We build light robot arms and now buy the shoulder and elbow joints ready made, with long delivery times. We want our own hollow-shaft servo joint module: strain wave gear, motor, drive electronics and position sensing in one unit.

1. Volume: 1,000 a year.
2. Output: 84 N m rated (17 kg at 0.5 m), 194 N m peak, 31 rpm at rated torque, 40 rpm at most, endless rotation. Tilting moment up to 200 N m.
3. Duty: rated torque and speed together for up to a quarter of the time.
4. Supply: 48 V DC, 12 A continuous per joint. A separate 24 V logic supply stays on after a stop. CAN is chained from joint to joint.
5. Fixed side: the arm has a 110 H7 socket and a 10 mm flange with twelve M4 places on a 102 mm circle. Three places, 120 degrees apart, have pockets 9 mm wide and 5 mm deep that clear screw heads on the module.
6. Output side: the link has an 85 H7 recess and sixteen M4 places on a 77 mm circle. Its face must stand at least 13 mm above the fixed face.
7. Length 90 mm at most, mass 2.5 kg at most.
8. A 24 mm cable bundle passes straight through the middle and must not touch anything that turns at motor speed.
9. The output angle is known at switch-on without a homing move, in steps of 0.01 degrees or finer.
10. When a stop cuts the 48 V, the rated load sinks at under 15 degrees a second. Holding with both supplies off is not needed.
11. Dry indoor use, no protection class. Gear grease must stay out of the electronics and the cable passage.
12. Motor-shaft bearings and seals can be replaced without scrapping the motor.
13. Build cost under 1,100 euros. We are a precision machining shop with 10,000 euros for tooling, and we cannot cut gear teeth.

The designer's answer:

**What the joint asks of its motor**

The load of 17 kg at 0.5 m is 17 x 9.81 x 0.5 = 83 N m, which agrees with the 84 N m rating. Strain wave torque grows roughly with the cube of gear size. A size 25 gear carries 84 N m, so a size 20 would carry about 84 x 0.8³ = 43 N m. Size 25 it is.

I hold the 200-tooth flexspline still and take the output from the 202-tooth circular spline, which gives 101 to 1. With 70% efficiency and 0.2 N m of drag, the motor must give 84 / (101 x 0.7) + 0.2 = 1.39 N m rated and 2.94 N m peak. At 40 rpm it turns at 4,040 rpm. A frameless motor of 80 x 15 mm gives 1.5 N m, 4.2 N m peak and 4,100 rpm at rated torque. The peak margin is wide. The rated torque margin is 8%, and the speed margin is smaller still.

**Everything round the hole**

A motor beside the cable passage could be at most (110 - 24) / 2 = 43 mm wide. At equal torque per diameter squared and length, its stack would be 15 x (80 / 43)² = 52 mm long. The gear and its output plate need 38 mm above the housing, so the 90 mm would be gone before windings, bearings or boards. The motor therefore goes round the bore, behind the gear, with the electronics behind it.

The gear is a hat type. Its brim turns outward, so the motor side of the flexspline is open, and a housing boss of 60 mm reaches inside its 61.3 mm bore with the front bearing. The middle of the cam then overhangs that bearing by 16.5 mm. With the bearing below the brim the overhang would be about 29 mm. The rear bearing sits in a 51 mm boss inside the rotor's 52 mm bore, so it adds little length.

**Buying the teeth, turning the rest**

We cannot cut gear teeth, so the gear comes with its crossed roller bearing and flexible bearing as one matched set. Its bearing also carries the tilting moment.

The cost aim and the tooling limit decide the housings. A casting die would eat the tooling money, and every seat would still need turning. Housing, covers, plates and tube are turned from 6061 and then milled or drilled. Seats that must agree are cut in one chucking. The gear and cover pilots have 0.02 mm of play, because the cam must run true to the gear.

**A cam that is part of the shaft**

A bought wave generator ring would slide onto a shaft nose. Here the cam is only 44.6 mm across its short axis, and the tube's seal takes a 40 mm bore inside its front end. That leaves 2.3 mm of wall, too little to divide between a ring and a nose. Shaft and cam are one piece of 42CrMo4, turned, milled, hardened at the seal land and ground in one holding. The flexible bearing presses on against a collar, and a split ring retains it.

The rotor is bonded to a hub of the same steel, so the hub's fit stays when hot. The hub slides onto the shaft over a 2 x 2 x 8 key. At peak the key carries 2.94 / 0.019 = 155 N. One nut clamps both inner rings and the hub. The front bearing locates the shaft. The rear one floats on a 90 N wave spring.

**Keeping cables off the fast shaft**

The shaft's 32 mm bore turns at motor speed, so an aluminium tube lines it, with a 27 mm bore and a 31 mm outside. The tube is screwed to the output plate and steadied by a ball bearing in the rear shell. It leaves 0.5 mm all round to the shaft.

The tube also carries the output angle to the rear. A sensor at the output end would need a cable past the gear and its grease. Instead, two equal magnet rings face each other, one on the motor shaft and one on the tube, and one board between them reads both. Eighteen bits give 360 / 262,144 = 0.0014 degrees. A chosen shim sets the output ring's gap.

**Grease on one side only**

A 45 mm lip seal closes the rotor shaft toward the motor. A second seal, in the shaft's front end, runs on a hardened sleeve on the tube. O-rings close the brim, the circular spline and the tube joint. The shaft seal's lip runs at 3.14 x 0.045 x 4,040 / 60 = 9.5 m/s, so both seals have springless low-friction lips.

**Faces that meet the arm**

Three M4 x 30 screws hold the gear to the housing. Their heads are 7 mm wide and 4 mm high and enter the arm's three pockets. The arm's nine screws complete the circle. At peak each of those nine carries 194 / 0.051 / 9 = 423 N sideways, which the clamped faces take by friction if the screws are of class 8.8: about 4,000 x 0.15 = 600 N each. Each of the sixteen output places carries 194 / 0.0385 / 16 = 315 N. The few assembly screws are not meant for full torque, so the module is loaded only when bolted into the arm.

The circular spline ends 12 mm above the fixed face. The 3.5 mm output plate brings this to 15.5 mm and covers the gear.

**Drive and wiring in the last 17 mm**

The drive board is an 83 mm ring on standoffs under the end cover. Six MOSFETs press through a soft silicone pad onto a pedestal in the rear shell. Rated draw is 505 / 48 = 10.5 A, through a 15 A socket. That socket is 9.2 mm high, against 4.2 mm for the signal sockets, so it hangs from a small inlet board on two brass pillars. All mouths then end 0.2 mm inside the rear face.

Three phase leads and a thermistor lead pass through a slot in the end cover to plugs on the drive board. The encoder board plugs in directly. No cable of the module crosses a moving gap. Fuse, precharge and regeneration clamp belong to the arm.

**Building it, and getting back in**

1. Shaft seal, front bearing and bearing plate go into the housing, then the stator is bonded in.
2. The gear is screwed on, and the shaft enters from the front.
3. The rotor follows from the rear. Its hub reaches the shaft's seat just before the magnets reach the stator.
4. Rear bearing, end cover and nut come next, then output plate and tube.
5. Encoder board, output encoder hub, drive board and rear shell close the module.

For service the order runs backward. The bearing plate is 60.4 mm wide and passes the stator's 61 mm bore. Two M3 threads in the rotor hub draw the rotor out.

**Check against the brief**

- Volume: not shown. Ten turned pieces make 10,000 a year, whose machine hours must be worked out. There are no casting tools.
- Rated and peak torque: peak is met on paper, 4.2 N m against 2.94. Rated torque is not sure, as 1.5 against 1.39 rests on the 70% efficiency, which is to be tested. Below 64% the motor needs a longer stack.
- Speed: met on paper, 31 rpm at rated torque takes 3,131 of the motor's 4,100 rpm. 40 rpm takes 4,040. To be tested on a full 48 V.
- Endless rotation: met, there is no stop.
- Tilting moment: met on paper, catalogues rate crossed roller bearings of this gear size at about 258 N m, against 200. The maker must confirm it for this set. Together with peak torque it is to be tested.
- Duty: to be tested. Losses are 505 - 273 = 232 W, or 58 W averaged over a quarter duty. The module's skin of about 0.04 m² sheds only some 0.4 W per degree, so the arm must take most of this heat. That path must be worked out, as the winding thermistor otherwise cuts the current back.
- Supply, logic and CAN: met on paper, with a separate logic feed and two CAN sockets. The 10.5 A, of 12 allowed, rests on estimated losses and is to be tested.
- Arm interfaces: met in nominal size, 110 and 85 mm pilots with both hole circles. The output stands 15.5 mm proud, against 13. The pilots' fits are not in the model yet; both need a tolerance such as h7.
- Length: met, 80 mm against 90. Mated plugs and their cables stand out behind the rear face.
- Mass: met, about 2.25 kg by estimate against 2.5, of which 1.5 kg is bought parts. My own goal was 2.06 kg, and I miss it by 0.19 kg; where to save that is still to be worked out.
- Cable passage: met, 27 mm for the 24 mm bundle, in a tube that turns with the output.
- Angle at switch-on: met for step size, 0.0014 degrees against 0.01. Accuracy is to be tested.
- Sinking after a stop: to be tested. The bridge shorts the winding, and I estimate under 10 degrees a second, against 15; the sum still needs the winding's resistance. With both supplies lost the arm falls; a brake would cost length and mass. The arm's 24 V supply therefore needs a battery, to which the buyer has yet to agree. It must give each joint 0.2 A and keep the bridge shorting the winding until the load is down.
- Grease: to be tested at full speed.
- Environment: met for dry rooms only. The socket windows are open.
- Service: met for the motor shaft's bearings and seals. The tube's bearing is bonded into the rear shell.
- Cost: not costed. The matched gear set, the turned parts and the two equal magnet rings serve it. Quotes for 1,000 a year must still be held against the 1,100 euros, and fixtures against the 10,000 for tooling.

design.py (build123d, millimetres) builds the pieces and their assembly, and ends with product, the parts list, where each made piece names the folder of its shop programs. Its other words: bodies: what moves as one, the first standing still; joins: how the copies of a body hold; joints: a tree, each at 0 in the pose drawn; couples: gears, screws, belts and cables; cables: drawn only; order: each copy with the way it comes from, and how far; show: about six seconds of the product at work; stands: false if it is held, hung or bolted down; mounted: what a wall, door or bench holds; part_of: the larger machine; yearly: how many are made in a year; spec: the ratings, loads, sizes and flows of such a product; drives: what moves each axis; tools: tool points with their payload; unit: two parts of one bought reducer or screw; tolerances: datums, sizes and fits that matter, by piece. Part 1 of 2:

FILE: design.py
"""Hollow-shaft strain wave joint module: 110 mm frame, 101 to 1, 48 V, two encoders, no brake."""
import math

from build123d import *


# ---- Outside. Heights count from the rear face, on which the module stands.
FRAME_D, BODY_D, OUTPUT_D, BORE_D = 110, 90, 85, 27
SEAM_Z, FLANGE_Z, BRIM_Z, RING_Z, RING_TOP, SPLINE_Z, PLATE_Z, LENGTH = 17, 31, 42.3, 45.3, 64.5, 66.5, 76.5, 80
EDGE, LEAD, BREAK = 0.5, 0.3, 0.2  # chamfers: outer edges, lead-ins, thin rims
FIT, BOND, SLIDE = 0.04, 0.05, 0.02  # play on the diameter of a plain pilot, a bonded seat and a sliding ring
PILOT, SNUG = 0.02, 0.01  # play of the pilots (js6 in H6) and seats that hold the cam within 0.02 of the gear's axis
FLOAT = 0.12  # play of the bearing plate and the rear shell, which locate nothing
FIXED_PCD, FIXED_HOLES, FIXED_TURN = 102, 12, 12.3  # fixed face of a size 25 hat gear: 12 x M4 on 102
OUTPUT_PCD, OUTPUT_HOLES, OUTPUT_TURN = 77, 16, 11.25  # output face of a size 25 hat gear: 16 x M4 on 77
PITCH = {2: 0.4, 2.5: 0.45, 3: 0.5, 4: 0.7}  # ISO coarse threads
CLEAR = {2: 2.2, 2.5: 2.7, 3: 3.4, 4: 4.5}  # their clearance holes
LIP_SQUEEZE, CASE_SQUEEZE, PLUG_GRIP, WAVE_GRIP = 0.8, 0.2, 0.04, 0.03  # interference of seal lips, seal cases, plugs and the flexible bearing
FINE, RELIEF_W, RELIEF_DEPTH = 0.5, 1.1, 0.35  # pitch and relief groove of the motor encoder hub's thread
SEAL_LEAD = 20  # angle of the cones that open a seal's lip or squeeze an O-ring

# ---- Output plate and through tube
POCKET_R, POCKET_Z, POCKET_MOUTH_R, POCKET_TURN = 4, 78, 2, 67.5
PLATE_PILOT_D, PLATE_LOW, PLATE_BORE = 65, 74.5, 32.4
TUBE_FLANGE_D, TUBE_RECESS_D, TUBE_PCD, TUBE_SCREWS = 41, 41.2, 36, 8
TUBE_FLANGE_Z, TUBE_D, TUBE_END_D, TUBE_END_Z = 78, 31, 30, 0.5
TUBE_GROOVE_D, TUBE_GROOVE_Z, TUBE_GROOVE_W, TUBE_RING_BORE = 30.9, 75.3, 1.3, 30.5  # O-ring 30.5 x 1 in the plate's bore
TUBE_SEAL, TUBE_SEAL_Z = (32, 40, 4), 69.7  # sits in the cam, its open side toward the gear's grease
WEAR_BORE, WEAR_L, WEAR_GRIP, WEAR_NOSE = 31.5, 5, 0.1, 0.2  # the hard sleeve on which that seal's lip runs
SINK_D, SINK_HEAD_D, SINK_RIM = 4.2, 3.6, 0.1  # countersink and head of the M2 screws
SUNK = (SINK_D - SINK_HEAD_D) / 2 - SINK_RIM  # the heads lie this far under the face

# ---- Strain wave gear with its output bearing
RATIO = 101  # 200 teeth on the fixed flexspline, 202 on the circular spline
BRIM_BORE, FLEX_BORE, FLEX_WALL, FLEX_TOP = 88, 61.3, 0.4, 73.5
TEETH_Z, FLEX_TEETH_D, SPLINE_BORE = 63.5, 62.7, 62.9  # the two toothed bands, drawn plain at their pitch line
INNER_D, LIP_SEAL_D, LIP_SEAL_TOP = 84, 94, 64.2
INNER_BORE, INNER_RELIEF_D, INNER_Z, OUTER_BORE, LIP_SEAL_Z = 68, 70, 46.3, 86, 59.7
ROLLER_PCD, ROLLER_Z, ROLLER_D, ROLLERS, PLUG_D, PLUG_PIN_R = 85, 53, 6.5, 36, 8, 36.5
OUTPUT_THREAD, RETAINER_THREAD, RETAINER_SEAT_Z = 6, 7.5, 73
SEAL_GROOVE_D, SEAL_GROOVE_W, SEAL_RIBS, SEAL_RIB_TURN = 90, 1.2, 12, 16
FACE_RING_D, FACE_GROOVE_W, FACE_GROOVE_DEPTH = 92, 2.1, 1.15  # O-rings 90.5 x 1.5 on both faces of the brim
SPLINE_RING_D, SPLINE_GROOVE_W, SPLINE_GROOVE_DEPTH = 68, 1.4, 0.75  # O-ring 67 x 1 under the plate
CAM_D, CAM_LIFT, CAM_Z, CAM_W, WAVE_BALL, WAVE_BALLS = 45.2, 0.3, 63.5, 9, 6, 23
CAM_LOW, CAM_LEAD, CAM_NOSE_D, COLLAR_D = 62, 0.8, 44, 48
CAM_RING_BORE, CAM_RING_D, CAM_RING_T, CAM_GROOVE_W = 42.6, 47, 0.8, 0.9  # retaining ring of the flexible bearing

# ---- Motor
STATOR_D, STATOR_BORE, STACK_Z, STACK = 80, 61, 23, 15
SLOTS, TOOTH_W, YOKE_D, SHOE, SLOT_MOUTH = 24, 3.6, 75, 1.2, 1.6
COIL_IN, COIL_OUT, COIL_W, COIL_END, STAR_T = 32, 37.2, 7.9, 2.8, 0.8
ROTOR_D, ROTOR_BORE, ROTOR_Z, ROTOR_L, POLES, MAGNET_T = 60, 52, 22.5, 16, 20, 2
STAR_Z = STACK_Z - COIL_END - STAR_T

# ---- Rotor shaft and its bearings (bore, outside diameter, width)
FRONT_BEARING, FRONT_Z = (40, 52, 7), 48  # 6808
REAR_BEARING, REAR_Z = (35, 47, 7), 23.5  # 6807
TUBE_BEARING, TUBE_BEARING_Z = (TUBE_END_D, 37, 4), 1.2  # 6706
SHIELD_T, SHIELD_INSET, SHIELD_GAP = 0.2, 0.4, 0.15  # of these three bearings, which are greased for life
SHAFT_SEAL, SHAFT_SEAL_Z = (45, 52, 4), 57.3
SHAFT_BORE, SHAFT_MOUTH_D, SHAFT_Z, SHAFT_TOP, HUB_SEAT_D, ABUTMENT_D = 32, 34, 18, 74, 38, 42
SEAT_INSET = 0.5  # a seat ends this far inside its ring, so that the nut clamps rings that are under their width
HUB_LIP_T, HUB_Z, HUB_SLEEVE_D, HUB_FLANGE_D, HUB_FLANGE_T = 0.8, 31.5, 43, 55, 1
PULLER_PCD, PULLER_THREAD = 45.5, 4.5  # two M3 threads for the rods that ease the rotor in and draw it out
KEY_W, KEY_L, KEY_Z, KEY_SUNK, KEYWAY_DEPTH = 2, 8, 38, 1.2, 1  # DIN 6885 A 2 x 2 x 8
SPRING_D, SPRING_BORE, SPRING_T, SPRING_HIGH = 46.6, 39.2, 0.6, 2.2  # free height 3.9, 90 N as fitted
SPRING_PRESS = 0.3  # the spring is drawn only this far into the bearing that it presses
FRONT_TOP, REAR_TOP, CAM_TOP = FRONT_Z + FRONT_BEARING[2], REAR_Z + REAR_BEARING[2], CAM_Z + CAM_W

# ---- Housing, bearing plate and end cover
WALL_Z, WALL_TOP, BOSS_D, BOSS_NOSE_D, BOSS_TOP, BOSS_SHOULDER_D, WINDING_ROOM_D = 42, 44, 60, 57, 61.7, 49, 77
HEAD_POCKET_D, HEAD_POCKET_DEPTH = 6, 3.5  # takes the brim's retaining screws, which clock the gear
CLAMP_D, CLAMP_Z, CLAMP_PCD, CLAMP_THREAD = 60.4, 40, 55.6, 5  # passes through the stator's bore
CLAMP_GAP = 0.25  # between the bearing plate and the housing above it, so that the plate grips a ring that is 0.12 under its width
COVER_D, COVER_Z, COVER_TOP, SHELL_PILOT_D = 88, 15, 21.5, 87
COVER_ROOM_D, COVER_LIP_Z, COVER_BORE, COVER_CROWN_Z, COVER_BOSS_D = 57, 20.3, 40, 22, 51
TROUGH_IN, TROUGH_OUT, TROUGH_Z = 62, 76.6, 18.4  # takes the end windings
CAN_POCKET_R, CAN_POCKET_SIDE, CAN_POCKET_Z = 40.5, 10.5, 17  # over the link capacitors; its side is an angle
COVER_PCD, COVER_SCREWS, COVER_TURN, COVER_SEAT_Z, COVER_NOTCH_W, COVER_THREAD = 84, 8, 22.5, 19.2, 4.6, 6.5
LEAD_SLOT_R, LEAD_SLOT_W, LEAD_SLOT_FROM, LEAD_SLOT_TO = 35, 6, 24, 50  # wide enough for the phase plug
DOWEL_D, DOWEL_L, DOWEL_Z, DOWEL_R, DOWEL_TURN, DOWEL_HOLE, DOWEL_DEPTH = 2, 12, 12.3, 41.8, 38.5, 2.2, 3.5
PLUG_PIN_L = 10

# ---- Encoders. Two like rings face each other, and the board between them has a sensor on each side.
POLE_PAIRS, POLE_W, TRACKS_APART = 64, 1.28, 3.6  # the sensor's own sizes, which set the rings' track diameters
SENSOR_R = POLE_PAIRS * POLE_W / math.pi - TRACKS_APART / 2
MAGNET_BORE, MAGNET_D, TRACK_T, DISC_T = 42, 55, 1, 1
MOTOR_GAP, OUTPUT_GAP = 0.3, 0.4  # the motor's gap grows by what the two clamped bearings lack in width
SENSOR_T, SENSOR_BOARD_T, SENSOR_TURN, SENSOR_APART = 0.9, 1.6, 184, 38
SENSOR_IN, SENSOR_WING, SENSOR_SPAN, SENSOR_OUT, SENSOR_TAB_W, RECESS_PLAY = 19.8, 28, 76, 42.6, 19, 0.6
SENSOR_BOLTS = [(39.8, side * 6.2) for side in (-1, 1)]  # on the board, whose x axis points outward
NUT_Z, NUT_D, NUT_SLOT_W, NUT_SLOT_DEPTH = 17.3, 38.6, 3.5, 1.2
SLEEVE_D, SLEEVE_Z, SLEEVE_TOP, SHIM_D, SHIM_T = 37, 6.7, 13.5, 36, 0.5  # the shim is chosen for the output sensor's gap
SET_SCREW_Z, SET_SCREW_L, SET_SCREW_TURNS, SET_GROOVE_D, SET_GROOVE_W = 9.2, 3, (0, 90), 29.7, 2  # M2, at 0.1 N m
SENSOR_BOARD_TOP, TUBE_STEP_Z = COVER_Z + SENSOR_BOARD_T, SLEEVE_TOP + SHIM_T
MOTOR_MAGNET_Z, OUTPUT_MAGNET_TOP = SENSOR_BOARD_TOP + SENSOR_T + MOTOR_GAP, COVER_Z - SENSOR_T - OUTPUT_GAP
MOTOR_DISC_Z, OUTPUT_DISC_TOP = MOTOR_MAGNET_Z + TRACK_T, OUTPUT_MAGNET_TOP - TRACK_T

# ---- Rear shell
SHELL_FLOOR, SHELL_ROOM_D, SHELL_HOLE_D, SHELL_BOSS_D, SHELL_RELIEF_D = 1.5, 86, 31, 40, 35
SHELL_BOSS_TOP, SHELL_RELIEF_Z = 3.9, 0.8
SHELL_RIM_Z = SEAM_Z - 0.1  # the shell seats on the end cover, and its rim stays clear of the housing
SHELL_PCD, SHELL_TURN, SHELL_SEAT_Z, SHELL_CBORE, POST_R, MILL_R = 82, 45, 4, 5, 3.5, 3.5
PEDESTAL_IN, PEDESTAL_Z, PAD_Z, PAD_T, PAD_IN, PAD_OUT, PAD_SPAN = 32, 2.7, 1.9, 2, 32.8, 39.5, 72
WINDOWS = [(28.2, 39.9, 69.5, 82.5), (29.5, 35.7, 88, 122.5), (27.2, 31.9, 125, 155.5), (34.2, 38.9, 194, 206)]  # radii and angles
FLOOR_POCKETS = [(SHELL_BOSS_D / 2, 36.5, -20, 94), (24, PEDESTAL_IN, 228, 303)]  # radii and angles; under the ceramic capacitors and the suppressor
FLOOR_POCKET_Z = 0.9
WINDOW_R, LAMP_D, LAMP_AT = 2, 2, (29.5, 162)
ANCHOR_TURNS, ANCHOR_THREAD = (24.5, 32.5), 6  # two M3 threads for the clamp of the arm's harness

# ---- Drive board; places are (radius, angle). All of the user's sockets end just inside the rear face.
BOARD_D, BOARD_BORE, BOARD_T, STANDOFF_L, MOUNT_R = 83, 38, 1.6, 9, 37
STANDOFF_TURNS = (59, 164, 212, 327)  # uneven, so that the board fits one way only
BACKING_TURNS = (257.5, 282.5)  # two more standoffs back the board where the thermal pad presses
BOARD_NOTCH = (33, 15, 52)  # clears the shell's long post, and lets a finger reach the motor's plugs
LINK_R, LINK_TURNS = 33.6, (100, 121.5, 149)  # the link capacitors, 10 x 10.2, toward the cover
BRIDGE_TURNS, FET_R, FET_APART, FET_SIZE = (245, 270, 295), 35.3, 6.1, (6, 5.15, 1)
POWER_AT, CAN_AT, BUS_AT = (34, 76), [(32.5, 97), (32.5, 113.5)], (29.5, 133.5)
BATTERY_AT, PROGRAM_AT, ENCODER_AT, THERMISTOR_AT = (29.5, 149), (36.5, 200), (33.4, SENSOR_TURN), (26.5, 47)
POWER_PITCH, POWER_HOLE, POWER_H = 5, 1.8, 9.2  # XT30
INLET_L, INLET_W, INLET_NOTCH_W = 11, 15.4, 6.2  # the tall power socket hangs from a board of its own, through a notch
PILLAR_APART, PILLAR_D, PILLAR_L, PILLAR_PIN, PILLAR_HOLE = 10.8, 2.5, 3.4, 1.5, 1.75  # two brass pillars carry that board and its current
PHASE_X, PHASE_Y, PHASE_PITCH, PHASE_HOLE, PHASE_MOUTH, PHASE_H, PHASE_PLUG_L = 29, -12, 3.5, 1.9, 13.2, 5.2, 7  # MR30
PEG_APART, PEG_AHEAD, PEG_HOLE = 13, 10, 1  # the MR30 socket's two solder pegs
SIDE_MOUTH, SIDE_H, SIDE_PLUG_L = 2.6, 2.9, 2  # JST SH side entry
STACK_PITCH, STACK_PINS, STACK_SOCKET_H, STACK_PLUG_H, STACK_PIN_L = 1.27, 4, 4.4, 4.4, 3  # 2 x 4 board-to-board pair
LEAD_R, PHASE_WIRE = 35.5, 1.8
BOARD_TOP = COVER_Z - STANDOFF_L
BOARD_Z, INLET_Z = BOARD_TOP - BOARD_T, BOARD_TOP + PILLAR_L

UP, DOWN = (Align.CENTER, Align.CENTER, Align.MIN), (Align.CENTER, Align.CENTER, Align.MAX)


def polar(radius, angle):
    return radius * math.cos(math.radians(angle)), radius * math.sin(math.radians(angle))


def turned(angle, u, t=0):
    """The place that lies u outward along a direction and t to its left."""
    c, s = polar(1, angle)
    return u * c - t * s, u * s + t * c


def bolt_circle(pcd, count, turn=0):
    return [polar(pcd / 2, turn + 360 * k / count) for k in range(count)]


FIXED_BOLTS = bolt_circle(FIXED_PCD, FIXED_HOLES, FIXED_TURN)
RING_SCREWS = FIXED_BOLTS[2::4]
BRIM_SCREWS = bolt_circle(FIXED_PCD, 4, FIXED_TURN + 180 / FIXED_HOLES)
OUTPUT_BOLTS = bolt_circle(OUTPUT_PCD, OUTPUT_HOLES, OUTPUT_TURN)
PLATE_SCREWS = bolt_circle(OUTPUT_PCD, 4, POCKET_TURN)
SPLINE_SCREWS = bolt_circle(OUTPUT_PCD, 4, POCKET_TURN - 45)
TUBE_BOLTS = bolt_circle(TUBE_PCD, TUBE_SCREWS, OUTPUT_TURN)
CLAMP_BOLTS = bolt_circle(CLAMP_PCD, 4, 45)
COVER_BOLTS = bolt_circle(COVER_PCD, COVER_SCREWS, COVER_TURN)
SHELL_BOLTS = bolt_circle(SHELL_PCD, 4, SHELL_TURN)
STANDOFFS = [polar(MOUNT_R, turn) for turn in STANDOFF_TURNS]
BACKINGS = [polar(MOUNT_R, turn) for turn in BACKING_TURNS]
SENSOR_THREADS = [turned(SENSOR_TURN, *bolt) for bolt in SENSOR_BOLTS]
PILLARS = [turned(POWER_AT[1], POWER_AT[0], side * PILLAR_APART / 2) for side in (-1, 1)]
PULLER_HOLES = bolt_circle(PULLER_PCD, 2, 90)
ANCHORS = [polar(SHELL_PCD / 2, turn) for turn in ANCHOR_TURNS]
DOWEL_AT = polar(DOWEL_R, DOWEL_TURN)
PHASE_PINS = [(PHASE_X + k * PHASE_PITCH, PHASE_Y) for k in (-1, 0, 1)]
PHASE_PEGS = [(PHASE_X + side * PEG_APART / 2, PHASE_Y + PEG_AHEAD) for side in (-1, 1)]


# ---- Sketches and features that several pieces use
def chamfered(outline):
    """The corners (diameter, z) of a turned outline; a third number chamfers that corner."""
    corners = [Vector(d / 2, z) for d, z, *_ in outline]
    points = []
    for k, corner in enumerate(corners):
        if len(outline[k]) > 2:
            points += [corner + (other - corner).normalized() * outline[k][2] for other in (corners[k - 1], corners[(k + 1) % len(corners)])]
        else:
            points.append(corner)
    return [(2 * p.X, p.Y) for p in points]


def half_section(outline):
    with BuildSketch(Plane.XZ) as section:
        with BuildLine():
            Polyline(*[(d / 2, z) for d, z in chamfered(outline)], close=True)
        make_face()
    return section.sketch


def lead_length(rise):
    """Length of a seal's lead-in cone that rises so far on the diameter."""
    return rise / 2 / math.tan(math.radians(SEAL_LEAD))


def band(bore, outside, low, high, edge=0):
    """The half section of a plain ring."""
    corners = [(bore, low), (outside, low), (outside, high), (bore, high)]
    return half_section([(*corner, edge) for corner in corners] if edge else corners)


def sector(inner, outer, start, end, corner=0):
    with BuildSketch() as shape:
        with BuildLine():
            for radius in (inner, outer):
                CenterArc((0, 0), radius, start, end - start)
            for angle in (start, end):
                Line(polar(inner, angle), polar(outer, angle))
        make_face()
        if corner:
            fillet(shape.vertices(), corner)
    return shape.sketch


def at_height(points, z, flip=False):
    """Places on a face; flip: the face looks to the rear."""
    return [Location((x, y, z), (180 * flip, 0, 0)) for x, y in points]


def hole_tool(d, depth, mouth=0, pilot=None):
    """What a drill leaves under z = 0, with a 90 degree mouth; pilot: (diameter, depth) of the tap drill beyond a thread."""
    outline = [(0, 0), (mouth, 0), (d, (d - mouth) / 2)] if mouth else [(0, 0), (d, 0)]
    outline += [(d, -depth), (pilot[0], -depth), (pilot[0], -pilot[1]), (0, -pilot[1])] if pilot else [(d, -depth), (0, -depth)]
    with BuildPart() as tool:
        revolve(half_section(outline), Axis.Z)
    return tool.part


def drill_depth(m, thread):
    """Full-diameter depth of the tap drill under a blind thread."""
    return thread + 3 * PITCH[m]


def blind_thread(m, thread):
    return hole_tool(m, thread, pilot=(m - PITCH[m], drill_depth(m, thread)))


# ---- Made pieces
PLATE_OUTLINE = [
    (PLATE_BORE, PLATE_LOW, BREAK), (PLATE_PILOT_D - FIT, PLATE_LOW, LEAD), (PLATE_PILOT_D - FIT, PLATE_Z), (OUTPUT_D, PLATE_Z, LEAD),
    (OUTPUT_D, LENGTH, EDGE), (TUBE_RECESS_D, LENGTH, BREAK), (TUBE_RECESS_D, TUBE_FLANGE_Z),
    (PLATE_BORE + 2 * LEAD, TUBE_FLANGE_Z), (PLATE_BORE, TUBE_FLANGE_Z - lead_length(2 * LEAD))]


def plate_face():
    """The output face: a disc with four round-bottomed pockets, open to the rim."""
    with BuildSketch() as face:
        Circle(OUTPUT_D / 2)
        with PolarLocations(OUTPUT_PCD / 2 + POCKET_R, len(PLATE_SCREWS), POCKET_TURN):
            SlotCenterToCenter(2 * POCKET_R, 2 * POCKET_R, mode=Mode.SUBTRACT)
        fillet([v for v in face.vertices() if abs(math.hypot(v.X, v.Y) - OUTPUT_D / 2) < 0.01 and abs(v.Y) > 1], POCKET_MOUTH_R)
    return face.sketch


def make_output_plate():
    with BuildPart() as crown:
        extrude(Pos(0, 0, POCKET_Z) * plate_face(), LENGTH - POCKET_Z)
        chamfer(crown.edges().group_by(Axis.Z)[-1], LEAD)
        Cylinder(OUTPUT_D, POCKET_Z, align=UP)
    with BuildPart() as plate:
        revolve(half_section(PLATE_OUTLINE), Axis.Z)
        add(crown.part, mode=Mode.INTERSECT)
        with Locations(at_height(OUTPUT_BOLTS, LENGTH)):
            CounterSinkHole(CLEAR[4] / 2, CLEAR[4] / 2 + LEAD, counter_sink_angle=90)
        with Locations(at_height(PLATE_SCREWS, POCKET_Z)):
            Hole(CLEAR[3] / 2)
        with Locations(at_height(TUBE_BOLTS, TUBE_FLANGE_Z)):
            Hole(2 / 2)  # M2, open to the grease, so the screws go in with thread sealant
    return plate.part


WEAR_Z = PLATE_LOW - WEAR_L
TUBE_OUTLINE = [
    (BORE_D, TUBE_END_Z, LEAD), (TUBE_END_D - SLIDE, TUBE_END_Z, LEAD), (TUBE_END_D - SLIDE, TUBE_STEP_Z), (TUBE_D, TUBE_STEP_Z, BREAK / 2),
    (TUBE_D, WEAR_Z - lead_length(WEAR_BORE - TUBE_D)), (WEAR_BORE + WEAR_GRIP, WEAR_Z), (WEAR_BORE + WEAR_GRIP, PLATE_LOW),
    (PLATE_BORE - FIT, PLATE_LOW, BREAK / 2), (PLATE_BORE - FIT, TUBE_FLANGE_Z), (TUBE_FLANGE_D, TUBE_FLANGE_Z, BREAK),
    (TUBE_FLANGE_D, LENGTH, BREAK), (BORE_D, LENGTH, EDGE)]
SET_GROOVE_Z = SET_SCREW_Z - SET_GROOVE_W / 2


def make_through_tube():
    """Goes through its seal with a thin fitting sleeve over the rear end and its shoulder, which is drawn off behind."""
    with BuildPart() as tube:
        revolve(half_section(TUBE_OUTLINE), Axis.Z)
        revolve(band(SET_GROOVE_D, TUBE_FLANGE_D, SET_GROOVE_Z, SET_GROOVE_Z + SET_GROOVE_W), Axis.Z, mode=Mode.SUBTRACT)  # keeps the set screws' marks off the seat
        revolve(band(TUBE_GROOVE_D, TUBE_FLANGE_D, TUBE_GROOVE_Z, TUBE_GROOVE_Z + TUBE_GROOVE_W), Axis.Z, mode=Mode.SUBTRACT)
        with Locations(at_height(TUBE_BOLTS, LENGTH)):
            CounterSinkHole(CLEAR[2] / 2, SINK_D / 2, counter_sink_angle=90)
    return tube.part


HOUSING_OUTLINE = [
    (COVER_D, SEAM_Z, BREAK), (BODY_D, SEAM_Z, BREAK), (BODY_D, FLANGE_Z), (FRAME_D, FLANGE_Z, EDGE), (FRAME_D, BRIM_Z, EDGE),
    (BRIM_BORE - PILOT, BRIM_Z), (BRIM_BORE - PILOT, WALL_TOP, LEAD), (BOSS_D, WALL_TOP), (BOSS_D, FRONT_TOP - 3), (BOSS_NOSE_D, FRONT_TOP),
    (BOSS_NOSE_D, BOSS_TOP, EDGE), (SHAFT_SEAL[1], BOSS_TOP, EDGE),
    (SHAFT_SEAL[1], SHAFT_SEAL_Z), (BOSS_SHOULDER_D, SHAFT_SEAL_Z), (BOSS_SHOULDER_D, FRONT_TOP), (FRONT_BEARING[1], FRONT_TOP),
    (FRONT_BEARING[1], WALL_Z, LEAD), (WINDING_ROOM_D, WALL_Z), (WINDING_ROOM_D, STACK_Z + STACK), (STATOR_D + BOND, STACK_Z + STACK),
    (STATOR_D + BOND, COVER_TOP, LEAD), (COVER_D, COVER_TOP)]


def make_motor_housing():
    with BuildPart() as housing:
        revolve(half_section(HOUSING_OUTLINE), Axis.Z)
        revolve(band(FACE_RING_D - FACE_GROOVE_W, FACE_RING_D + FACE_GROOVE_W, BRIM_Z - FACE_GROOVE_DEPTH, BRIM_Z), Axis.Z, mode=Mode.SUBTRACT)
        with Locations(at_height(FIXED_BOLTS, BRIM_Z)):
            Hole(4 / 2)  # M4 through the flange
        with Locations(at_height(BRIM_SCREWS, BRIM_Z)):
            Hole(HEAD_POCKET_D / 2, HEAD_POCKET_DEPTH)
        with Locations(at_height(CLAMP_BOLTS, WALL_Z, flip=True)):
            add(blind_thread(2, CLAMP_THREAD), mode=Mode.SUBTRACT)
        with Locations(at_height(COVER_BOLTS, COVER_TOP, flip=True)):
            add(blind_thread(2, COVER_THREAD), mode=Mode.SUBTRACT)
        with Locations(at_height([DOWEL_AT], COVER_TOP)):
            Hole(DOWEL_HOLE / 2, DOWEL_DEPTH)
    return housing.part


CLAMP_OUTLINE = [
    (BOSS_SHOULDER_D, CLAMP_Z, BREAK), (CLAMP_D, CLAMP_Z, BREAK), (CLAMP_D, WALL_Z - CLAMP_GAP, BREAK), (FRONT_BEARING[1] - FLOAT, WALL_Z - CLAMP_GAP),
    (FRONT_BEARING[1] - FLOAT, FRONT_Z, LEAD), (BOSS_SHOULDER_D, FRONT_Z)]


def make_bearing_plate():
    """Clamps the front bearing's outer ring, which takes the thrust of the wave generator"""
    with BuildPart() as plate:
        revolve(half_section(CLAMP_OUTLINE), Axis.Z)
        with Locations(at_height(CLAMP_BOLTS, CLAMP_Z, flip=True)):
            CounterSinkHole(CLEAR[2] / 2, SINK_D / 2, counter_sink_angle=90)
    return plate.part


HUB_LOW, HUB_SEAT_Z, LAND_Z = REAR_TOP, REAR_TOP + HUB_LIP_T + SEAT_INSET, FRONT_TOP + lead_length(SHAFT_SEAL[0] - ABUTMENT_D)
CAM_LONG_D = CAM_D + 2 * CAM_LIFT
SHAFT_OUTLINE = [
    (SHAFT_BORE, SHAFT_Z, BREAK), (REAR_BEARING[0], SHAFT_Z, LEAD), (REAR_BEARING[0], HUB_SEAT_Z), (HUB_SEAT_D - SNUG, HUB_SEAT_Z, LEAD),
    (HUB_SEAT_D - SNUG, FRONT_Z + SEAT_INSET), (FRONT_BEARING[0], FRONT_Z + SEAT_INSET, LEAD), (FRONT_BEARING[0], FRONT_TOP), (ABUTMENT_D, FRONT_TOP),
    (SHAFT_SEAL[0], LAND_Z), (SHAFT_SEAL[0], CAM_LOW), (COLLAR_D, CAM_LOW, BREAK), (COLLAR_D, CAM_Z, BREAK), (CAM_LONG_D, CAM_Z), (CAM_LONG_D, CAM_TOP, CAM_LEAD),
    (CAM_NOSE_D, CAM_TOP), (CAM_NOSE_D, SHAFT_TOP, BREAK), (TUBE_SEAL[1], SHAFT_TOP, LEAD), (TUBE_SEAL[1], TUBE_SEAL_Z),
    (SHAFT_MOUTH_D, TUBE_SEAL_Z, 2 * EDGE), (SHAFT_MOUTH_D, FRONT_Z + 2), (SHAFT_BORE, FRONT_Z)]
SHAFT_RELIEF_Z = REAR_Z + SEAT_INSET - RELIEF_W
KEY_FLOOR = Plane((HUB_SEAT_D / 2 - KEY_SUNK, 0, KEY_Z), x_dir=(0, 0, 1), z_dir=(1, 0, 0))


def cam_oval(oversize=0):
    """The ground cam as four tangent arcs, its long axis along x"""
    long, short = (CAM_D + oversize) / 2 + CAM_LIFT, (CAM_D + oversize) / 2 - CAM_LIFT
    shift = (long - short) / (2 - math.sqrt(2))  # of the arcs' centres, for arcs that meet at 45 degrees
    y = (long - shift) / math.sqrt(2)
    x = y + shift
    with BuildSketch() as oval:
        with BuildLine():
            for side in (1, -1):
                ThreePointArc((side * x, -y), (side * long, 0), (side * x, y))
                ThreePointArc((x, side * y), (0, side * short), (-x, side * y))
        make_face()
    return oval.sketch


def make_rotor_shaft():
    """Hollow motor shaft in one piece with the wave generator's cam; one nut clamps both bearings and the rotor hub against the foot of the seal's cone"""
    with BuildPart() as shaft:
        revolve(half_section(SHAFT_OUTLINE), Axis.Z)
        with BuildSketch(Plane.XY.offset(CAM_Z)):
            Circle(COLLAR_D / 2)
            add(cam_oval(), mode=Mode.SUBTRACT)
        extrude(amount=CAM_W, mode=Mode.SUBTRACT)
        revolve(band(CAM_RING_BORE, COLLAR_D, CAM_TOP, CAM_TOP + CAM_GROOVE_W), Axis.Z, mode=Mode.SUBTRACT)
        revolve(band(REAR_BEARING[0] - 2 * RELIEF_DEPTH, HUB_SEAT_D, SHAFT_RELIEF_Z, SHAFT_RELIEF_Z + RELIEF_W), Axis.Z, mode=Mode.SUBTRACT)
        with BuildSketch(KEY_FLOOR):
            SlotOverall(KEY_L, KEY_W)
        extrude(amount=KEY_W, mode=Mode.SUBTRACT)
    return shaft.part


HUB_FLANGE_Z = ROTOR_Z + ROTOR_L
HUB_OUTLINE = [
    (REAR_BEARING[0] + 2 * BREAK, HUB_LOW), (NUT_D, HUB_LOW), (NUT_D + 2 * (HUB_Z - HUB_LOW), HUB_Z), (ROTOR_BORE - BOND, HUB_Z, EDGE), (ROTOR_BORE - BOND, HUB_FLANGE_Z),
    (HUB_FLANGE_D, HUB_FLANGE_Z), (HUB_FLANGE_D, HUB_FLANGE_Z + HUB_FLANGE_T, BREAK), (HUB_SLEEVE_D, HUB_FLANGE_Z + HUB_FLANGE_T), (HUB_SLEEVE_D, FRONT_Z, BREAK),
    (HUB_SEAT_D, FRONT_Z, LEAD), (HUB_SEAT_D, HUB_LOW + HUB_LIP_T), (REAR_BEARING[0] + 2 * BREAK, HUB_LOW + HUB_LIP_T)]


def make_rotor_hub():
    """Carries the rotor and spaces the two inner rings. It slides on, and is on its seat before the magnets reach the stator"""
    with BuildPart() as hub:
        revolve(half_section(HUB_OUTLINE), Axis.Z)
        Box(HUB_SEAT_D / 2 + KEYWAY_DEPTH, KEY_W + FIT, FRONT_Z, align=(Align.MIN, Align.CENTER, Align.MIN), mode=Mode.SUBTRACT)
        with Locations(at_height(PULLER_HOLES, HUB_Z, flip=True)):
            add(blind_thread(3, PULLER_THREAD), mode=Mode.SUBTRACT)
    return hub.part


COVER_OUTLINE = [
    (COVER_ROOM_D, COVER_Z, LEAD), (SHELL_PILOT_D - FLOAT, COVER_Z, LEAD), (SHELL_PILOT_D - FLOAT, SEAM_Z + BREAK), (COVER_D - PILOT, SEAM_Z + BREAK),
    (COVER_D - PILOT, COVER_TOP, LEAD), (TROUGH_IN + 1, COVER_TOP), (TROUGH_IN + 1, COVER_CROWN_Z), (COVER_BOSS_D, COVER_CROWN_Z),
    (COVER_BOSS_D, REAR_TOP, LEAD), (REAR_BEARING[1] + SNUG, REAR_TOP, EDGE), (REAR_BEARING[1] + SNUG, REAR_Z - SPRING_HIGH), (COVER_BORE, REAR_Z - SPRING_HIGH),
    (COVER_BORE, COVER_LIP_Z), (COVER_ROOM_D, COVER_LIP_Z)]


def arc_slot(radius, width, start, end):
    with BuildSketch() as slot:
        SlotArc(Edge.make_circle(radius, start_angle=start, end_angle=end), width)
    return slot.sketch


def can_pockets():
    """One pocket over two capacitors and one over the third, both open to the room in the middle."""
    return [sector(COVER_ROOM_D / 2 - MILL_R, CAN_POCKET_R, turns[0] - CAN_POCKET_SIDE, turns[-1] + CAN_POCKET_SIDE, MILL_R) for turns in (LINK_TURNS[:2], LINK_TURNS[2:])]


def make_end_cover():
    """Centred by its pilot; holds the floating rear bearing with its spring, and carries the boards and the rear shell"""
    with BuildPart() as cover:
        revolve(half_section(COVER_OUTLINE), Axis.Z)
        revolve(band(TROUGH_IN, TROUGH_OUT, TROUGH_Z, COVER_CROWN_Z), Axis.Z, mode=Mode.SUBTRACT)
        for pocket in can_pockets():
            extrude(pocket, CAN_POCKET_Z, dir=(0, 0, 1), mode=Mode.SUBTRACT)
        Box(BODY_D, SENSOR_TAB_W + RECESS_PLAY, SENSOR_BOARD_TOP, rotation=(0, 0, SENSOR_TURN), align=(Align.MIN, Align.CENTER, Align.MIN), mode=Mode.SUBTRACT)
        with BuildSketch(Plane.XY.offset(COVER_Z)):
            with PolarLocations(COVER_PCD / 2 + COVER_NOTCH_W / 2, COVER_SCREWS, COVER_TURN):
                SlotCenterToCenter(COVER_NOTCH_W, COVER_NOTCH_W)
        extrude(amount=COVER_SEAT_Z - COVER_Z, mode=Mode.SUBTRACT)
        extrude(arc_slot(LEAD_SLOT_R, LEAD_SLOT_W, LEAD_SLOT_FROM, LEAD_SLOT_TO), REAR_TOP, dir=(0, 0, 1), mode=Mode.SUBTRACT)
        for points, d in ((COVER_BOLTS, CLEAR[2]), (SHELL_BOLTS, 2.5), (STANDOFFS + BACKINGS + SENSOR_THREADS, 2), ([DOWEL_AT], DOWEL_D)):
            with Locations(at_height(points, COVER_TOP)):
                Hole(d / 2)
    return cover.part


MOTOR_HUB_OUTLINE = [
    (REAR_BEARING[0], NUT_Z), (MAGNET_BORE - BOND, NUT_Z, LEAD), (MAGNET_BORE - BOND, MOTOR_DISC_Z), (MAGNET_D, MOTOR_DISC_Z),
    (MAGNET_D, MOTOR_DISC_Z + DISC_T, BREAK), (NUT_D, MOTOR_DISC_Z + DISC_T), (NUT_D, REAR_Z, BREAK), (REAR_BEARING[0], REAR_Z)]


def make_motor_encoder_hub():
    """Screwed onto the shaft, M35 x 0.5, by a slotted socket, as the nut of bearings and rotor hub, while a mandrel holds the shaft by its bore"""
    with BuildPart() as hub:
        revolve(half_section(MOTOR_HUB_OUTLINE), Axis.Z)
        with Locations((0, 0, NUT_Z)):
            Box(MAGNET_D, NUT_SLOT_W, NUT_SLOT_DEPTH, align=UP, mode=Mode.SUBTRACT)
    return hub.part


OUTPUT_HUB_OUTLINE = [
    (TUBE_END_D, SLEEVE_Z, BREAK), (SLEEVE_D, SLEEVE_Z, BREAK), (SLEEVE_D, OUTPUT_DISC_TOP - DISC_T), (MAGNET_D, OUTPUT_DISC_TOP - DISC_T, BREAK),
    (MAGNET_D, OUTPUT_DISC_TOP), (MAGNET_BORE - BOND, OUTPUT_DISC_TOP), (MAGNET_BORE - BOND, SLEEVE_TOP, BREAK), (TUBE_END_D, SLEEVE_TOP, LEAD)]


def set_screw_places(radius):
    """On the set screws' axes, z pointing outward."""
    return [Rot(0, 0, turn) * Pos(radius, 0, SET_SCREW_Z) * Rot(0, 90, 0) for turn in SET_SCREW_TURNS]


def make_output_encoder_hub():
    """Slides up to the shim on the tube's shoulder, and is held by two set screws"""
    with BuildPart() as hub:
        revolve(half_section(OUTPUT_HUB_OUTLINE), Axis.Z)
        with Locations(set_screw_places(SLEEVE_D / 2)):
            Hole(2 / 2, SLEEVE_D / 4)  # M2
    return hub.part


SHELL_OUTLINE = [
    (SHELL_HOLE_D, 0, LEAD), (BODY_D, 0, EDGE), (BODY_D, SHELL_RIM_Z, EDGE), (SHELL_PILOT_D, SHELL_RIM_Z, BREAK), (SHELL_PILOT_D, COVER_Z),
    (SHELL_PCD - 2 * POST_R - 1, COVER_Z), (SHELL_PCD - 2 * POST_R - 1, SHELL_BOSS_TOP),
    (TUBE_BEARING[1] + FIT, SHELL_BOSS_TOP, LEAD), (TUBE_BEARING[1] + FIT, TUBE_BEARING_Z), (SHELL_RELIEF_D, TUBE_BEARING_Z),
    (SHELL_RELIEF_D, SHELL_RELIEF_Z), (SHELL_HOLE_D, SHELL_RELIEF_Z)]
PEDESTAL_FROM, PEDESTAL_TO = SHELL_TURN + 180, SHELL_TURN + 270  # between two screw posts


def shell_room(floor=False):
    """The room inside the rear shell, between its screw posts and round the bearing boss; at the floor it leaves the pedestal."""
    with BuildSketch() as room:
        Circle(SHELL_ROOM_D / 2)
        with Locations(SHELL_BOLTS[1:]):
            Circle(POST_R, mode=Mode.SUBTRACT)
        add(arc_slot(SHELL_PCD / 2, 2 * POST_R, ANCHOR_TURNS[0], SHELL_TURN), mode=Mode.SUBTRACT)
        if floor:
            add(sector(PEDESTAL_IN, BODY_D / 2, PEDESTAL_FROM, PEDESTAL_TO), mode=Mode.SUBTRACT)
        offset(amount=-MILL_R)
        offset(amount=MILL_R)
        Circle(SHELL_BOSS_D / 2, mode=Mode.SUBTRACT)
    return room.sketch


def pad_outline():
    return sector(PAD_IN, PAD_OUT, BRIDGE_TURNS[1] - PAD_SPAN / 2, BRIDGE_TURNS[1] + PAD_SPAN / 2, WINDOW_R)


def make_rear_shell():
    with BuildPart() as shell:
        revolve(half_section(SHELL_OUTLINE), Axis.Z)
        extrude(Pos(0, 0, PEDESTAL_Z) * shell_room(), SEAM_Z, dir=(0, 0, 1), mode=Mode.SUBTRACT)
        extrude(Pos(0, 0, SHELL_FLOOR) * shell_room(floor=True), PEDESTAL_Z - SHELL_FLOOR, dir=(0, 0, 1), mode=Mode.SUBTRACT)
        extrude(Pos(0, 0, PAD_Z) * pad_outline(), PEDESTAL_Z - PAD_Z, dir=(0, 0, 1), mode=Mode.SUBTRACT)
        for pocket in FLOOR_POCKETS:
            extrude(Pos(0, 0, FLOOR_POCKET_Z) * sector(*pocket, MILL_R), SHELL_FLOOR - FLOOR_POCKET_Z, dir=(0, 0, 1), mode=Mode.SUBTRACT)
        for window in WINDOWS:
            extrude(sector(*window, WINDOW_R), SHELL_FLOOR, dir=(0, 0, 1), mode=Mode.SUBTRACT)
        with Locations(at_height(SHELL_BOLTS, 0, flip=True)):
            CounterBoreHole(CLEAR[2.5] / 2, SHELL_CBORE / 2, SHELL_SEAT_Z)
        with Locations(at_height(ANCHORS, 0, flip=True)):
            add(blind_thread(3, ANCHOR_THREAD), mode=Mode.SUBTRACT)
        with Locations(polar(*LAMP_AT)):
            Hole(LAMP_D / 2)
        with Locations(at_height([DOWEL_AT], COVER_Z)):
            Hole(DOWEL_HOLE / 2, DOWEL_DEPTH)
    return shell.part


def make_thermal_pad():
    """Drawn at its free thickness; the MOSFETs squeeze it by a quarter"""
    with BuildPart() as pad:
        extrude(pad_outline(), PAD_T, dir=(0, 0, 1))
    return pad.part


def drive_board_outline():
    """As seen from the output side."""
    with BuildSketch() as outline:
        Circle(BOARD_D / 2)
        with Locations(SHELL_BOLTS[1:]):
            Circle(POST_R + 1, mode=Mode.SUBTRACT)
        add(sector(BOARD_NOTCH[0], BODY_D / 2, *BOARD_NOTCH[1:], 1.5), mode=Mode.SUBTRACT)
        with PolarLocations(POWER_AT[0] + INLET_L / 2, 1, POWER_AT[1]):
            SlotOverall(2 * INLET_L + 0.4, INLET_NOTCH_W, mode=Mode.SUBTRACT)
        fillet([v for v in outline.vertices() if abs(math.hypot(v.X, v.Y) - BOARD_D / 2) < 0.01 and abs(v.Y) > 1], 1.5)
        Circle(BOARD_BORE / 2, mode=Mode.SUBTRACT)
    return outline.sketch


def make_drive_board():
    """Built with its socket side up, and fitted turned over about x"""
    with BuildPart() as board:
        extrude(mirror(drive_board_outline(), Plane.XZ, mode=Mode.PRIVATE), BOARD_T, dir=(0, 0, 1))
        for points, d in ((STANDOFFS, CLEAR[2]), (PILLARS, PILLAR_HOLE), (PHASE_PINS, PHASE_HOLE), (PHASE_PEGS, PEG_HOLE)):
            with Locations([(x, -y) for x, y in points]):
                Hole(d / 2)
    return board.part


def inlet_board_outline():
    with BuildSketch() as outline:
        RectangleRounded(INLET_L, INLET_W, 2)
    return outline.sketch


def make_inlet_board():
    """Built with its socket side up and its x axis pointing outward"""
    with BuildPart() as board:
        extrude(inlet_board_outline(), BOARD_T, dir=(0, 0, 1))
        with GridLocations(POWER_PITCH, 0, 2, 1):
            Hole(POWER_HOLE / 2)
        with GridLocations(0, PILLAR_APART, 1, 2):
            Hole(PILLAR_HOLE / 2)
    return board.part


def encoder_board_outline():
    """Two wings between the magnet rings, and a tab that lies in the cover's recess."""
    with BuildSketch() as outline:
        with Locations((SENSOR_R, 0)):
            Rectangle(SENSOR_OUT, SENSOR_TAB_W, align=(Align.MIN, Align.CENTER))
        Circle(SENSOR_OUT, mode=Mode.INTERSECT)
        add(sector(SENSOR_IN, SENSOR_WING, -SENSOR_SPAN / 2, SENSOR_SPAN / 2))
        fillet([v for v in outline.vertices() if abs(v.Y) > 1], 0.6)
    return outline.sketch


def make_encoder_board():
    """Reads both magnet rings"""
    with BuildPart() as board:
        extrude(encoder_board_outline(), SENSOR_BOARD_T, dir=(0, 0, 1))
        with Locations(SENSOR_BOLTS):
            Hole(CLEAR[2] / 2)
    return board.part


# ---- The bought gear
def raceway():
    """The square channel in which the crossed rollers run."""
    reach = (ROLLER_D + 0.04) / math.sqrt(2)
    return half_section([(ROLLER_PCD - 2 * reach, ROLLER_Z), (ROLLER_PCD, ROLLER_Z - reach), (ROLLER_PCD + 2 * reach, ROLLER_Z), (ROLLER_PCD, ROLLER_Z + reach)])


def make_flexspline():
    wall_d, under = FLEX_BORE + 2 * FLEX_WALL, RING_Z - FLEX_WALL
    with BuildPart() as hat:
        revolve(half_section([
            (BRIM_BORE, BRIM_Z, LEAD), (FRAME_D, BRIM_Z, BREAK), (FRAME_D, RING_Z, BREAK), (wall_d, RING_Z, 0.8), (wall_d, TEETH_Z - 3), (FLEX_TEETH_D, TEETH_Z),
            (FLEX_TEETH_D, FLEX_TOP), (FLEX_BORE, FLEX_TOP, BREAK), (FLEX_BORE, under, 1), (BRIM_BORE, under)]), Axis.Z)
        for points, m in ((FIXED_BOLTS, 4), (BRIM_SCREWS, 3)):
            with Locations(at_height(points, RING_Z)):
                Hole(CLEAR[m] / 2)
    return hat.part


def make_circular_spline():
    with BuildPart() as spline:
        revolve(half_section([
            (SPLINE_BORE, TEETH_Z), (INNER_BORE - FIT, TEETH_Z, LEAD), (INNER_BORE - FIT, SPLINE_Z), (OUTPUT_D, SPLINE_Z, EDGE), (OUTPUT_D, PLATE_Z, LEAD),
            (PLATE_PILOT_D, PLATE_Z, BREAK), (PLATE_PILOT_D, PLATE_LOW - EDGE), (SPLINE_BORE, PLATE_LOW - EDGE)]), Axis.Z)
        revolve(band(SPLINE_RING_D - SPLINE_GROOVE_W, SPLINE_RING_D + SPLINE_GROOVE_W, PLATE_Z - SPLINE_GROOVE_DEPTH, PLATE_Z), Axis.Z, mode=Mode.SUBTRACT)
        with Locations(at_height(OUTPUT_BOLTS, PLATE_Z)):
            Hole(CLEAR[4] / 2)
        with Locations(at_height(PLATE_SCREWS, PLATE_Z)):
            Hole(3 / 2, RETAINER_THREAD)
        with Locations(at_height(SPLINE_SCREWS, PLATE_Z)):
            CounterBoreHole(CLEAR[3] / 2, HEAD_POCKET_D / 2, PLATE_Z - RETAINER_SEAT_Z)
    return spline.part


def make_outer_ring():
    with BuildPart() as ring:
        revolve(half_section([
            (OUTER_BORE, RING_Z, 1), (FRAME_D, RING_Z, EDGE), (FRAME_D, RING_TOP, EDGE), (LIP_SEAL_D, RING_TOP, LEAD), (LIP_SEAL_D, LIP_SEAL_Z),
            (OUTER_BORE, LIP_SEAL_Z)]), Axis.Z)
        revolve(raceway(), Axis.Z, mode=Mode.SUBTRACT)
        revolve(band(FACE_RING_D - FACE_GROOVE_W, FACE_RING_D + FACE_GROOVE_W, RING_Z, RING_Z + FACE_GROOVE_DEPTH), Axis.Z, mode=Mode.SUBTRACT)
        with Locations(at_height(FIXED_BOLTS, RING_TOP)):
            CounterSinkHole(CLEAR[4] / 2, CLEAR[4] / 2 + LEAD, counter_sink_angle=90)
        with Locations(at_height(BRIM_SCREWS, RING_Z)):
            Hole(3 / 2, RETAINER_THREAD)
    return ring.part


def whole_inner_ring():
    groove_d, groove_z = INNER_BORE + 2 * SPLINE_GROOVE_W, SPLINE_Z - SPLINE_GROOVE_DEPTH
    with BuildPart() as ring:
        revolve(half_section([
            (INNER_RELIEF_D, INNER_Z, 1), (INNER_D, INNER_Z, EDGE), (INNER_D, SPLINE_Z, LEAD), (groove_d, SPLINE_Z), (groove_d, groove_z), (INNER_BORE, groove_z),
            (INNER_BORE, TEETH_Z), (INNER_RELIEF_D, TEETH_Z - 1)]), Axis.Z)
        revolve(raceway(), Axis.Z, mode=Mode.SUBTRACT)
        with Locations(at_height(OUTPUT_BOLTS, SPLINE_Z)):
            add(blind_thread(4, OUTPUT_THREAD), mode=Mode.SUBTRACT)
        with Locations(at_height(SPLINE_SCREWS, SPLINE_Z)):
            Hole(3 / 2, RETAINER_THREAD)
        with Locations((PLUG_PIN_R, 0, INNER_Z)):
            Hole(DOWEL_D / 2, PLUG_PIN_L + 2)
    return ring.part


def inner_ring_part(mode):
    """The inner ring less its loading plug, or the plug alone."""
    with BuildPart() as part:
        add(whole_inner_ring())
        with BuildSketch(Plane.YZ):
            with Locations((0, ROLLER_Z)):
                Circle(PLUG_D / 2)
        extrude(amount=INNER_D, mode=mode)
    return part.part


def make_inner_ring():
    return inner_ring_part(Mode.SUBTRACT)


def make_loading_plug():
    return inner_ring_part(Mode.INTERSECT)


def make_crossed_rollers():
    with BuildPart() as rollers:
        for first, lean in ((0, 45), (360 / ROLLERS, -45)):
            with Locations((0, 0, ROLLER_Z)), PolarLocations(ROLLER_PCD / 2, ROLLERS // 2, first):
                Cylinder(ROLLER_D / 2, ROLLER_D - 0.3, rotation=(0, lean, 0))
        with Locations((0, 0, ROLLER_Z)), PolarLocations(ROLLER_PCD / 2, ROLLERS, 180 / ROLLERS):
            Cylinder(ROLLER_D / 4, ROLLER_D / 3, rotation=(90, 0, 0))  # spacers
    return rollers.part


def lip_seal_section(shaft, outside, back, lip):
    """A cased lip seal with its closed back at one height and its open side at the other, drawn free: its lip and its case press."""
    shaft, outside = shaft - LIP_SQUEEZE, outside + CASE_SQUEEZE
    width = outside - shaft
    shape = [(0.26, 0), (0.88, 0), (1, 0.14), (1, 1), (0.76, 1), (0.76, 0.28), (0.42, 0.28), (0.36, 0.55), (0.42, 0.85), (0.16, 0.9), (0, 0.72), (0.18, 0.3)]
    return half_section([(shaft + a * width, back + b * (lip - back)) for a, b in shape])


def make_output_seal():
    with BuildPart() as seal:
        revolve(lip_seal_section(INNER_D, LIP_SEAL_D, LIP_SEAL_TOP, LIP_SEAL_Z), Axis.Z)
        with BuildSketch(Plane.XY.offset(LIP_SEAL_TOP)):  # moulded groove in the back, crossed by single ribs
            Circle((SEAL_GROOVE_D + SEAL_GROOVE_W) / 2)
            Circle((SEAL_GROOVE_D - SEAL_GROOVE_W) / 2, mode=Mode.SUBTRACT)
            with PolarLocations(SEAL_GROOVE_D / 2, SEAL_RIBS, SEAL_RIB_TURN):
                Rectangle(2 * SEAL_GROOVE_W, 2, mode=Mode.SUBTRACT)
        extrude(amount=-LEAD, mode=Mode.SUBTRACT)
    return seal.part


def make_cam_ring():
    with BuildPart() as ring:
        revolve(band(CAM_RING_BORE, CAM_RING_D, 0, CAM_RING_T), Axis.Z)
        Box(CAM_RING_D, 2, CAM_RING_T, align=(Align.MIN, Align.CENTER, Align.MIN), mode=Mode.SUBTRACT)
    return ring.part


# ---- Bought bearings, seals and the spring
def ball_size(size):
    return 0.27 * (size[1] - size[0])

def bearing_ring(size, inner, ball=None):
    bore, outside, width = size
    ball, pitch = ball or ball_size(size), (bore + outside) / 2
    low, high = (bore, pitch - 0.7 * ball) if inner else (pitch + 0.7 * ball, outside)
    with BuildPart() as ring:
        revolve(band(low, high, 0, width, min(LEAD, width / 20)), Axis.Z)
        with Locations((0, 0, width / 2)):
            Torus(pitch / 2, ball / 2 + 0.02, mode=Mode.SUBTRACT)
    return ring.part


def shielded_ring(size):
    """An outer ring with a shield on each side."""
    pitch, land = (size[0] + size[1]) / 2, 0.7 * ball_size(size)
    with BuildPart() as ring:
        add(bearing_ring(size, False))
        for z in (SHIELD_INSET, size[2] - SHIELD_INSET - SHIELD_T):
            revolve(band(pitch - land + 2 * SHIELD_GAP, pitch + land + SHIELD_T, z, z + SHIELD_T), Axis.Z)
    return ring.part


def bearing_balls(size, count, ball=None):
    ball, pitch = ball or ball_size(size), (size[0] + size[1]) / 2
    with BuildPart() as balls:
        revolve(band(pitch - 0.35 * ball, pitch + 0.35 * ball, size[2] / 2 - 0.6 * ball, size[2] / 2 - 0.2 * ball), Axis.Z)  # cage
        with Locations((0, 0, size[2] / 2)), PolarLocations(pitch / 2, count, 180 / count):
            Sphere(ball / 2)
    return balls.part


WAVE_BEARING = (CAM_D, FLEX_BORE, CAM_W)


def make_wave_inner_ring():
    """Its bore follows the cam; the races, which the cam flexes by its lift, are drawn round"""
    with BuildPart() as ring:
        add(bearing_ring(WAVE_BEARING, True, WAVE_BALL))
        extrude(cam_oval(-WAVE_GRIP), CAM_W, mode=Mode.SUBTRACT)
        with BuildSketch(Plane.XY.offset(LEAD)):
            Circle(CAM_D / 2 + 2 * LEAD)
            add(cam_oval(-WAVE_GRIP), mode=Mode.SUBTRACT)
        extrude(amount=CAM_W - 2 * LEAD)
    return ring.part


def make_lip_seal(size):
    with BuildPart() as seal:
        revolve(lip_seal_section(*size[:2], 0, size[2]), Axis.Z)
    return seal.part


def make_o_ring(bore, cord):
    with BuildPart() as ring:
        Torus((bore + cord) / 2, cord / 2)
    return ring.part


def make_wear_sleeve():
    """Its tapered end carries on the tube's cone."""
    nose = TUBE_SEAL[0] - 2 * WEAR_NOSE
    with BuildPart() as sleeve:
        revolve(half_section([(WEAR_BORE, 0), (nose, 0), (TUBE_SEAL[0], lead_length(2 * WEAR_NOSE)), (TUBE_SEAL[0], WEAR_L), (WEAR_BORE, WEAR_L)]), Axis.Z)
    return sleeve.part


def make_wave_spring():
    rise = (SPRING_HIGH + SPRING_PRESS - SPRING_T) / 2
    rims = [Edge.make_spline([(*polar(d / 2, a), rise + rise * math.cos(math.radians(3 * a))) for a in range(0, 360, 10)], periodic=True) for d in (SPRING_BORE, SPRING_D)]
    with BuildPart() as spring:
        extrude(Face.make_surface_from_curves(*rims), SPRING_T, dir=(0, 0, 1))
    return spring.part


# ---- The bought motor and magnet rings
def make_stator_stack():
    with BuildPart() as stack:
        revolve(band(STATOR_BORE, STATOR_D, 0, STACK, BREAK), Axis.Z)
        with BuildSketch():  # the slots between the teeth, and their mouths
            Circle(YOKE_D / 2)
            Circle(STATOR_BORE / 2 + SHOE, mode=Mode.SUBTRACT)
            with PolarLocations((YOKE_D + STATOR_BORE) / 4, SLOTS):
                Rectangle((YOKE_D - STATOR_BORE) / 2, TOOTH_W, mode=Mode.SUBTRACT)
            with PolarLocations(STATOR_BORE / 2, SLOTS, 180 / SLOTS):
                Rectangle(3 * SHOE, SLOT_MOUTH)
        extrude(amount=STACK, mode=Mode.SUBTRACT)
    return stack.part


def make_stator_winding():
    with BuildPart() as coil:
        with BuildSketch(Plane.YZ.offset(COIL_IN)):
            with Locations((0, STACK / 2)):
                RectangleRounded(COIL_W, STACK + 2 * COIL_END, COIL_END)
                Rectangle(TOOTH_W, STACK, mode=Mode.SUBTRACT)
        extrude(amount=COIL_OUT - COIL_IN)
    with BuildPart() as winding:
        revolve(band(2 * COIL_IN + 1, 2 * COIL_OUT - 0.5, -COIL_END - STAR_T, -COIL_END + BREAK), Axis.Z)  # joins the coils into three phases
        with PolarLocations(0, SLOTS):
            add(coil.part)
    return winding.part


def make_rotor():
    with BuildPart() as rotor:
        revolve(band(ROTOR_BORE, ROTOR_D, 0, ROTOR_L, LEAD), Axis.Z)
        with PolarLocations(ROTOR_D / 2, POLES, 180 / POLES):
            Box(2 * MAGNET_T, 1.2, ROTOR_L, align=UP, mode=Mode.SUBTRACT)  # between the magnets
    return rotor.part


def make_magnet_ring():
    """Its tracks face -z."""
    with BuildPart() as ring:
        revolve(half_section([(MAGNET_BORE, 0), (MAGNET_D, 0), (MAGNET_D, TRACK_T), (MAGNET_BORE, TRACK_T, BREAK)]), Axis.Z)
    return ring.part


def make_block(length, width, height):
    """A chip or sensor, standing on its solder face."""
    with BuildPart() as block:
        Box(length, width, height, align=UP)
    return block.part


# ---- Bought sockets and plugs, each standing on its solder face
def keyed(length, width):
    """The outline of an XT30 or MR30 body: one end round, the other square."""
    with BuildSketch() as outline:
        Rectangle(length, width)
        fillet(outline.vertices().group_by(Axis.Y)[0] + outline.vertices().group_by(Axis.Y)[-1], 0.2)
        with Locations((length / 2, 0)):
            Rectangle(width, width, mode=Mode.SUBTRACT)
        with Locations(((length - width) / 2, 0)):
            Circle(width / 2)
    return outline.sketch


def make_power_socket():
    """XT30 with pins, so that the live cable has the covered contacts."""
    with BuildPart() as socket:
        extrude(keyed(10.2, 5.2), POWER_H)
        extrude(Pos(0, 0, 3.5) * keyed(9, 4), POWER_H, mode=Mode.SUBTRACT)
        with GridLocations(POWER_PITCH, 0, 2, 1):
            Cylinder(1, POWER_H - 1, align=UP)
            Cylinder(0.8, 3, align=DOWN)
    return socket.part


def make_pillar():
    """A solder pin at each end."""
    with BuildPart() as pillar:
        Cylinder(PILLAR_D / 2, PILLAR_L, align=UP)
        with Locations((0, 0, PILLAR_L / 2)):
            Cylinder(PILLAR_PIN / 2, PILLAR_L + 2 * (BOARD_T + 0.8))
    return pillar.part


def make_top_socket(poles, pitch):
    """JST GH (1.25) or SH (1.0), top entry."""
    length, width = (poles - 1) * pitch + (4.5 if pitch > 1 else 3), 4.25 if pitch > 1 else 2.9
    with BuildPart() as socket:
        Box(length, width, 4.2, align=UP)
        with Locations((0, 0, 1.2)):
            Box(length - 1.2, width - 1, 3, align=UP, mode=Mode.SUBTRACT)
            with Locations((0, 0.3)), GridLocations(pitch, 0, poles, 1):
                Box(0.2, 0.5, 2.2, align=UP)
    return socket.part


def make_side_socket(poles):
    """JST SH, side entry, its mouth toward +x."""
    with BuildPart() as socket:
        with Locations((SIDE_MOUTH, 0, SIDE_H / 2)):
            Box(4.3, poles + 2, SIDE_H, align=(Align.MAX, Align.CENTER, Align.CENTER))
            Box(3, poles + 0.8, SIDE_H - 1, align=(Align.MAX, Align.CENTER, Align.CENTER), mode=Mode.SUBTRACT)
    return socket.part


def make_side_plug(poles):
    with BuildPart() as plug:
        with Locations((SIDE_MOUTH, 0, SIDE_H / 2)):
            Box(3, poles + 0.8 + PLUG_GRIP, SIDE_H - 1, align=(Align.MAX, Align.CENTER, Align.CENTER))
            Box(SIDE_PLUG_L, poles + 2, SIDE_H - 0.3, align=(Align.MIN, Align.CENTER, Align.CENTER))
    return plug.part


def make_stack_socket():
    """Two rows of contacts along y."""
    with BuildPart() as socket:
        Box(3.2, STACK_PINS * STACK_PITCH + 0.4, STACK_SOCKET_H, align=UP)
        with Locations((0, 0, STACK_SOCKET_H)), GridLocations(STACK_PITCH, STACK_PITCH, 2, STACK_PINS):
            Box(0.4 - PLUG_GRIP, 0.6, STACK_PIN_L + EDGE, align=DOWN, mode=Mode.SUBTRACT)
    return socket.part


def make_stack_plug():
    with BuildPart() as plug:
        Box(3.4, STACK_PINS * STACK_PITCH, STACK_PLUG_H, align=UP)
        with GridLocations(STACK_PITCH, STACK_PITCH, 2, STACK_PINS):
            Box(0.4, 0.4, STACK_PLUG_H + STACK_PIN_L, align=UP)
    return plug.part


PHASE_FACE = Plane((0, -PHASE_MOUTH, PHASE_H / 2), x_dir=(1, 0, 0), z_dir=(0, -1, 0))
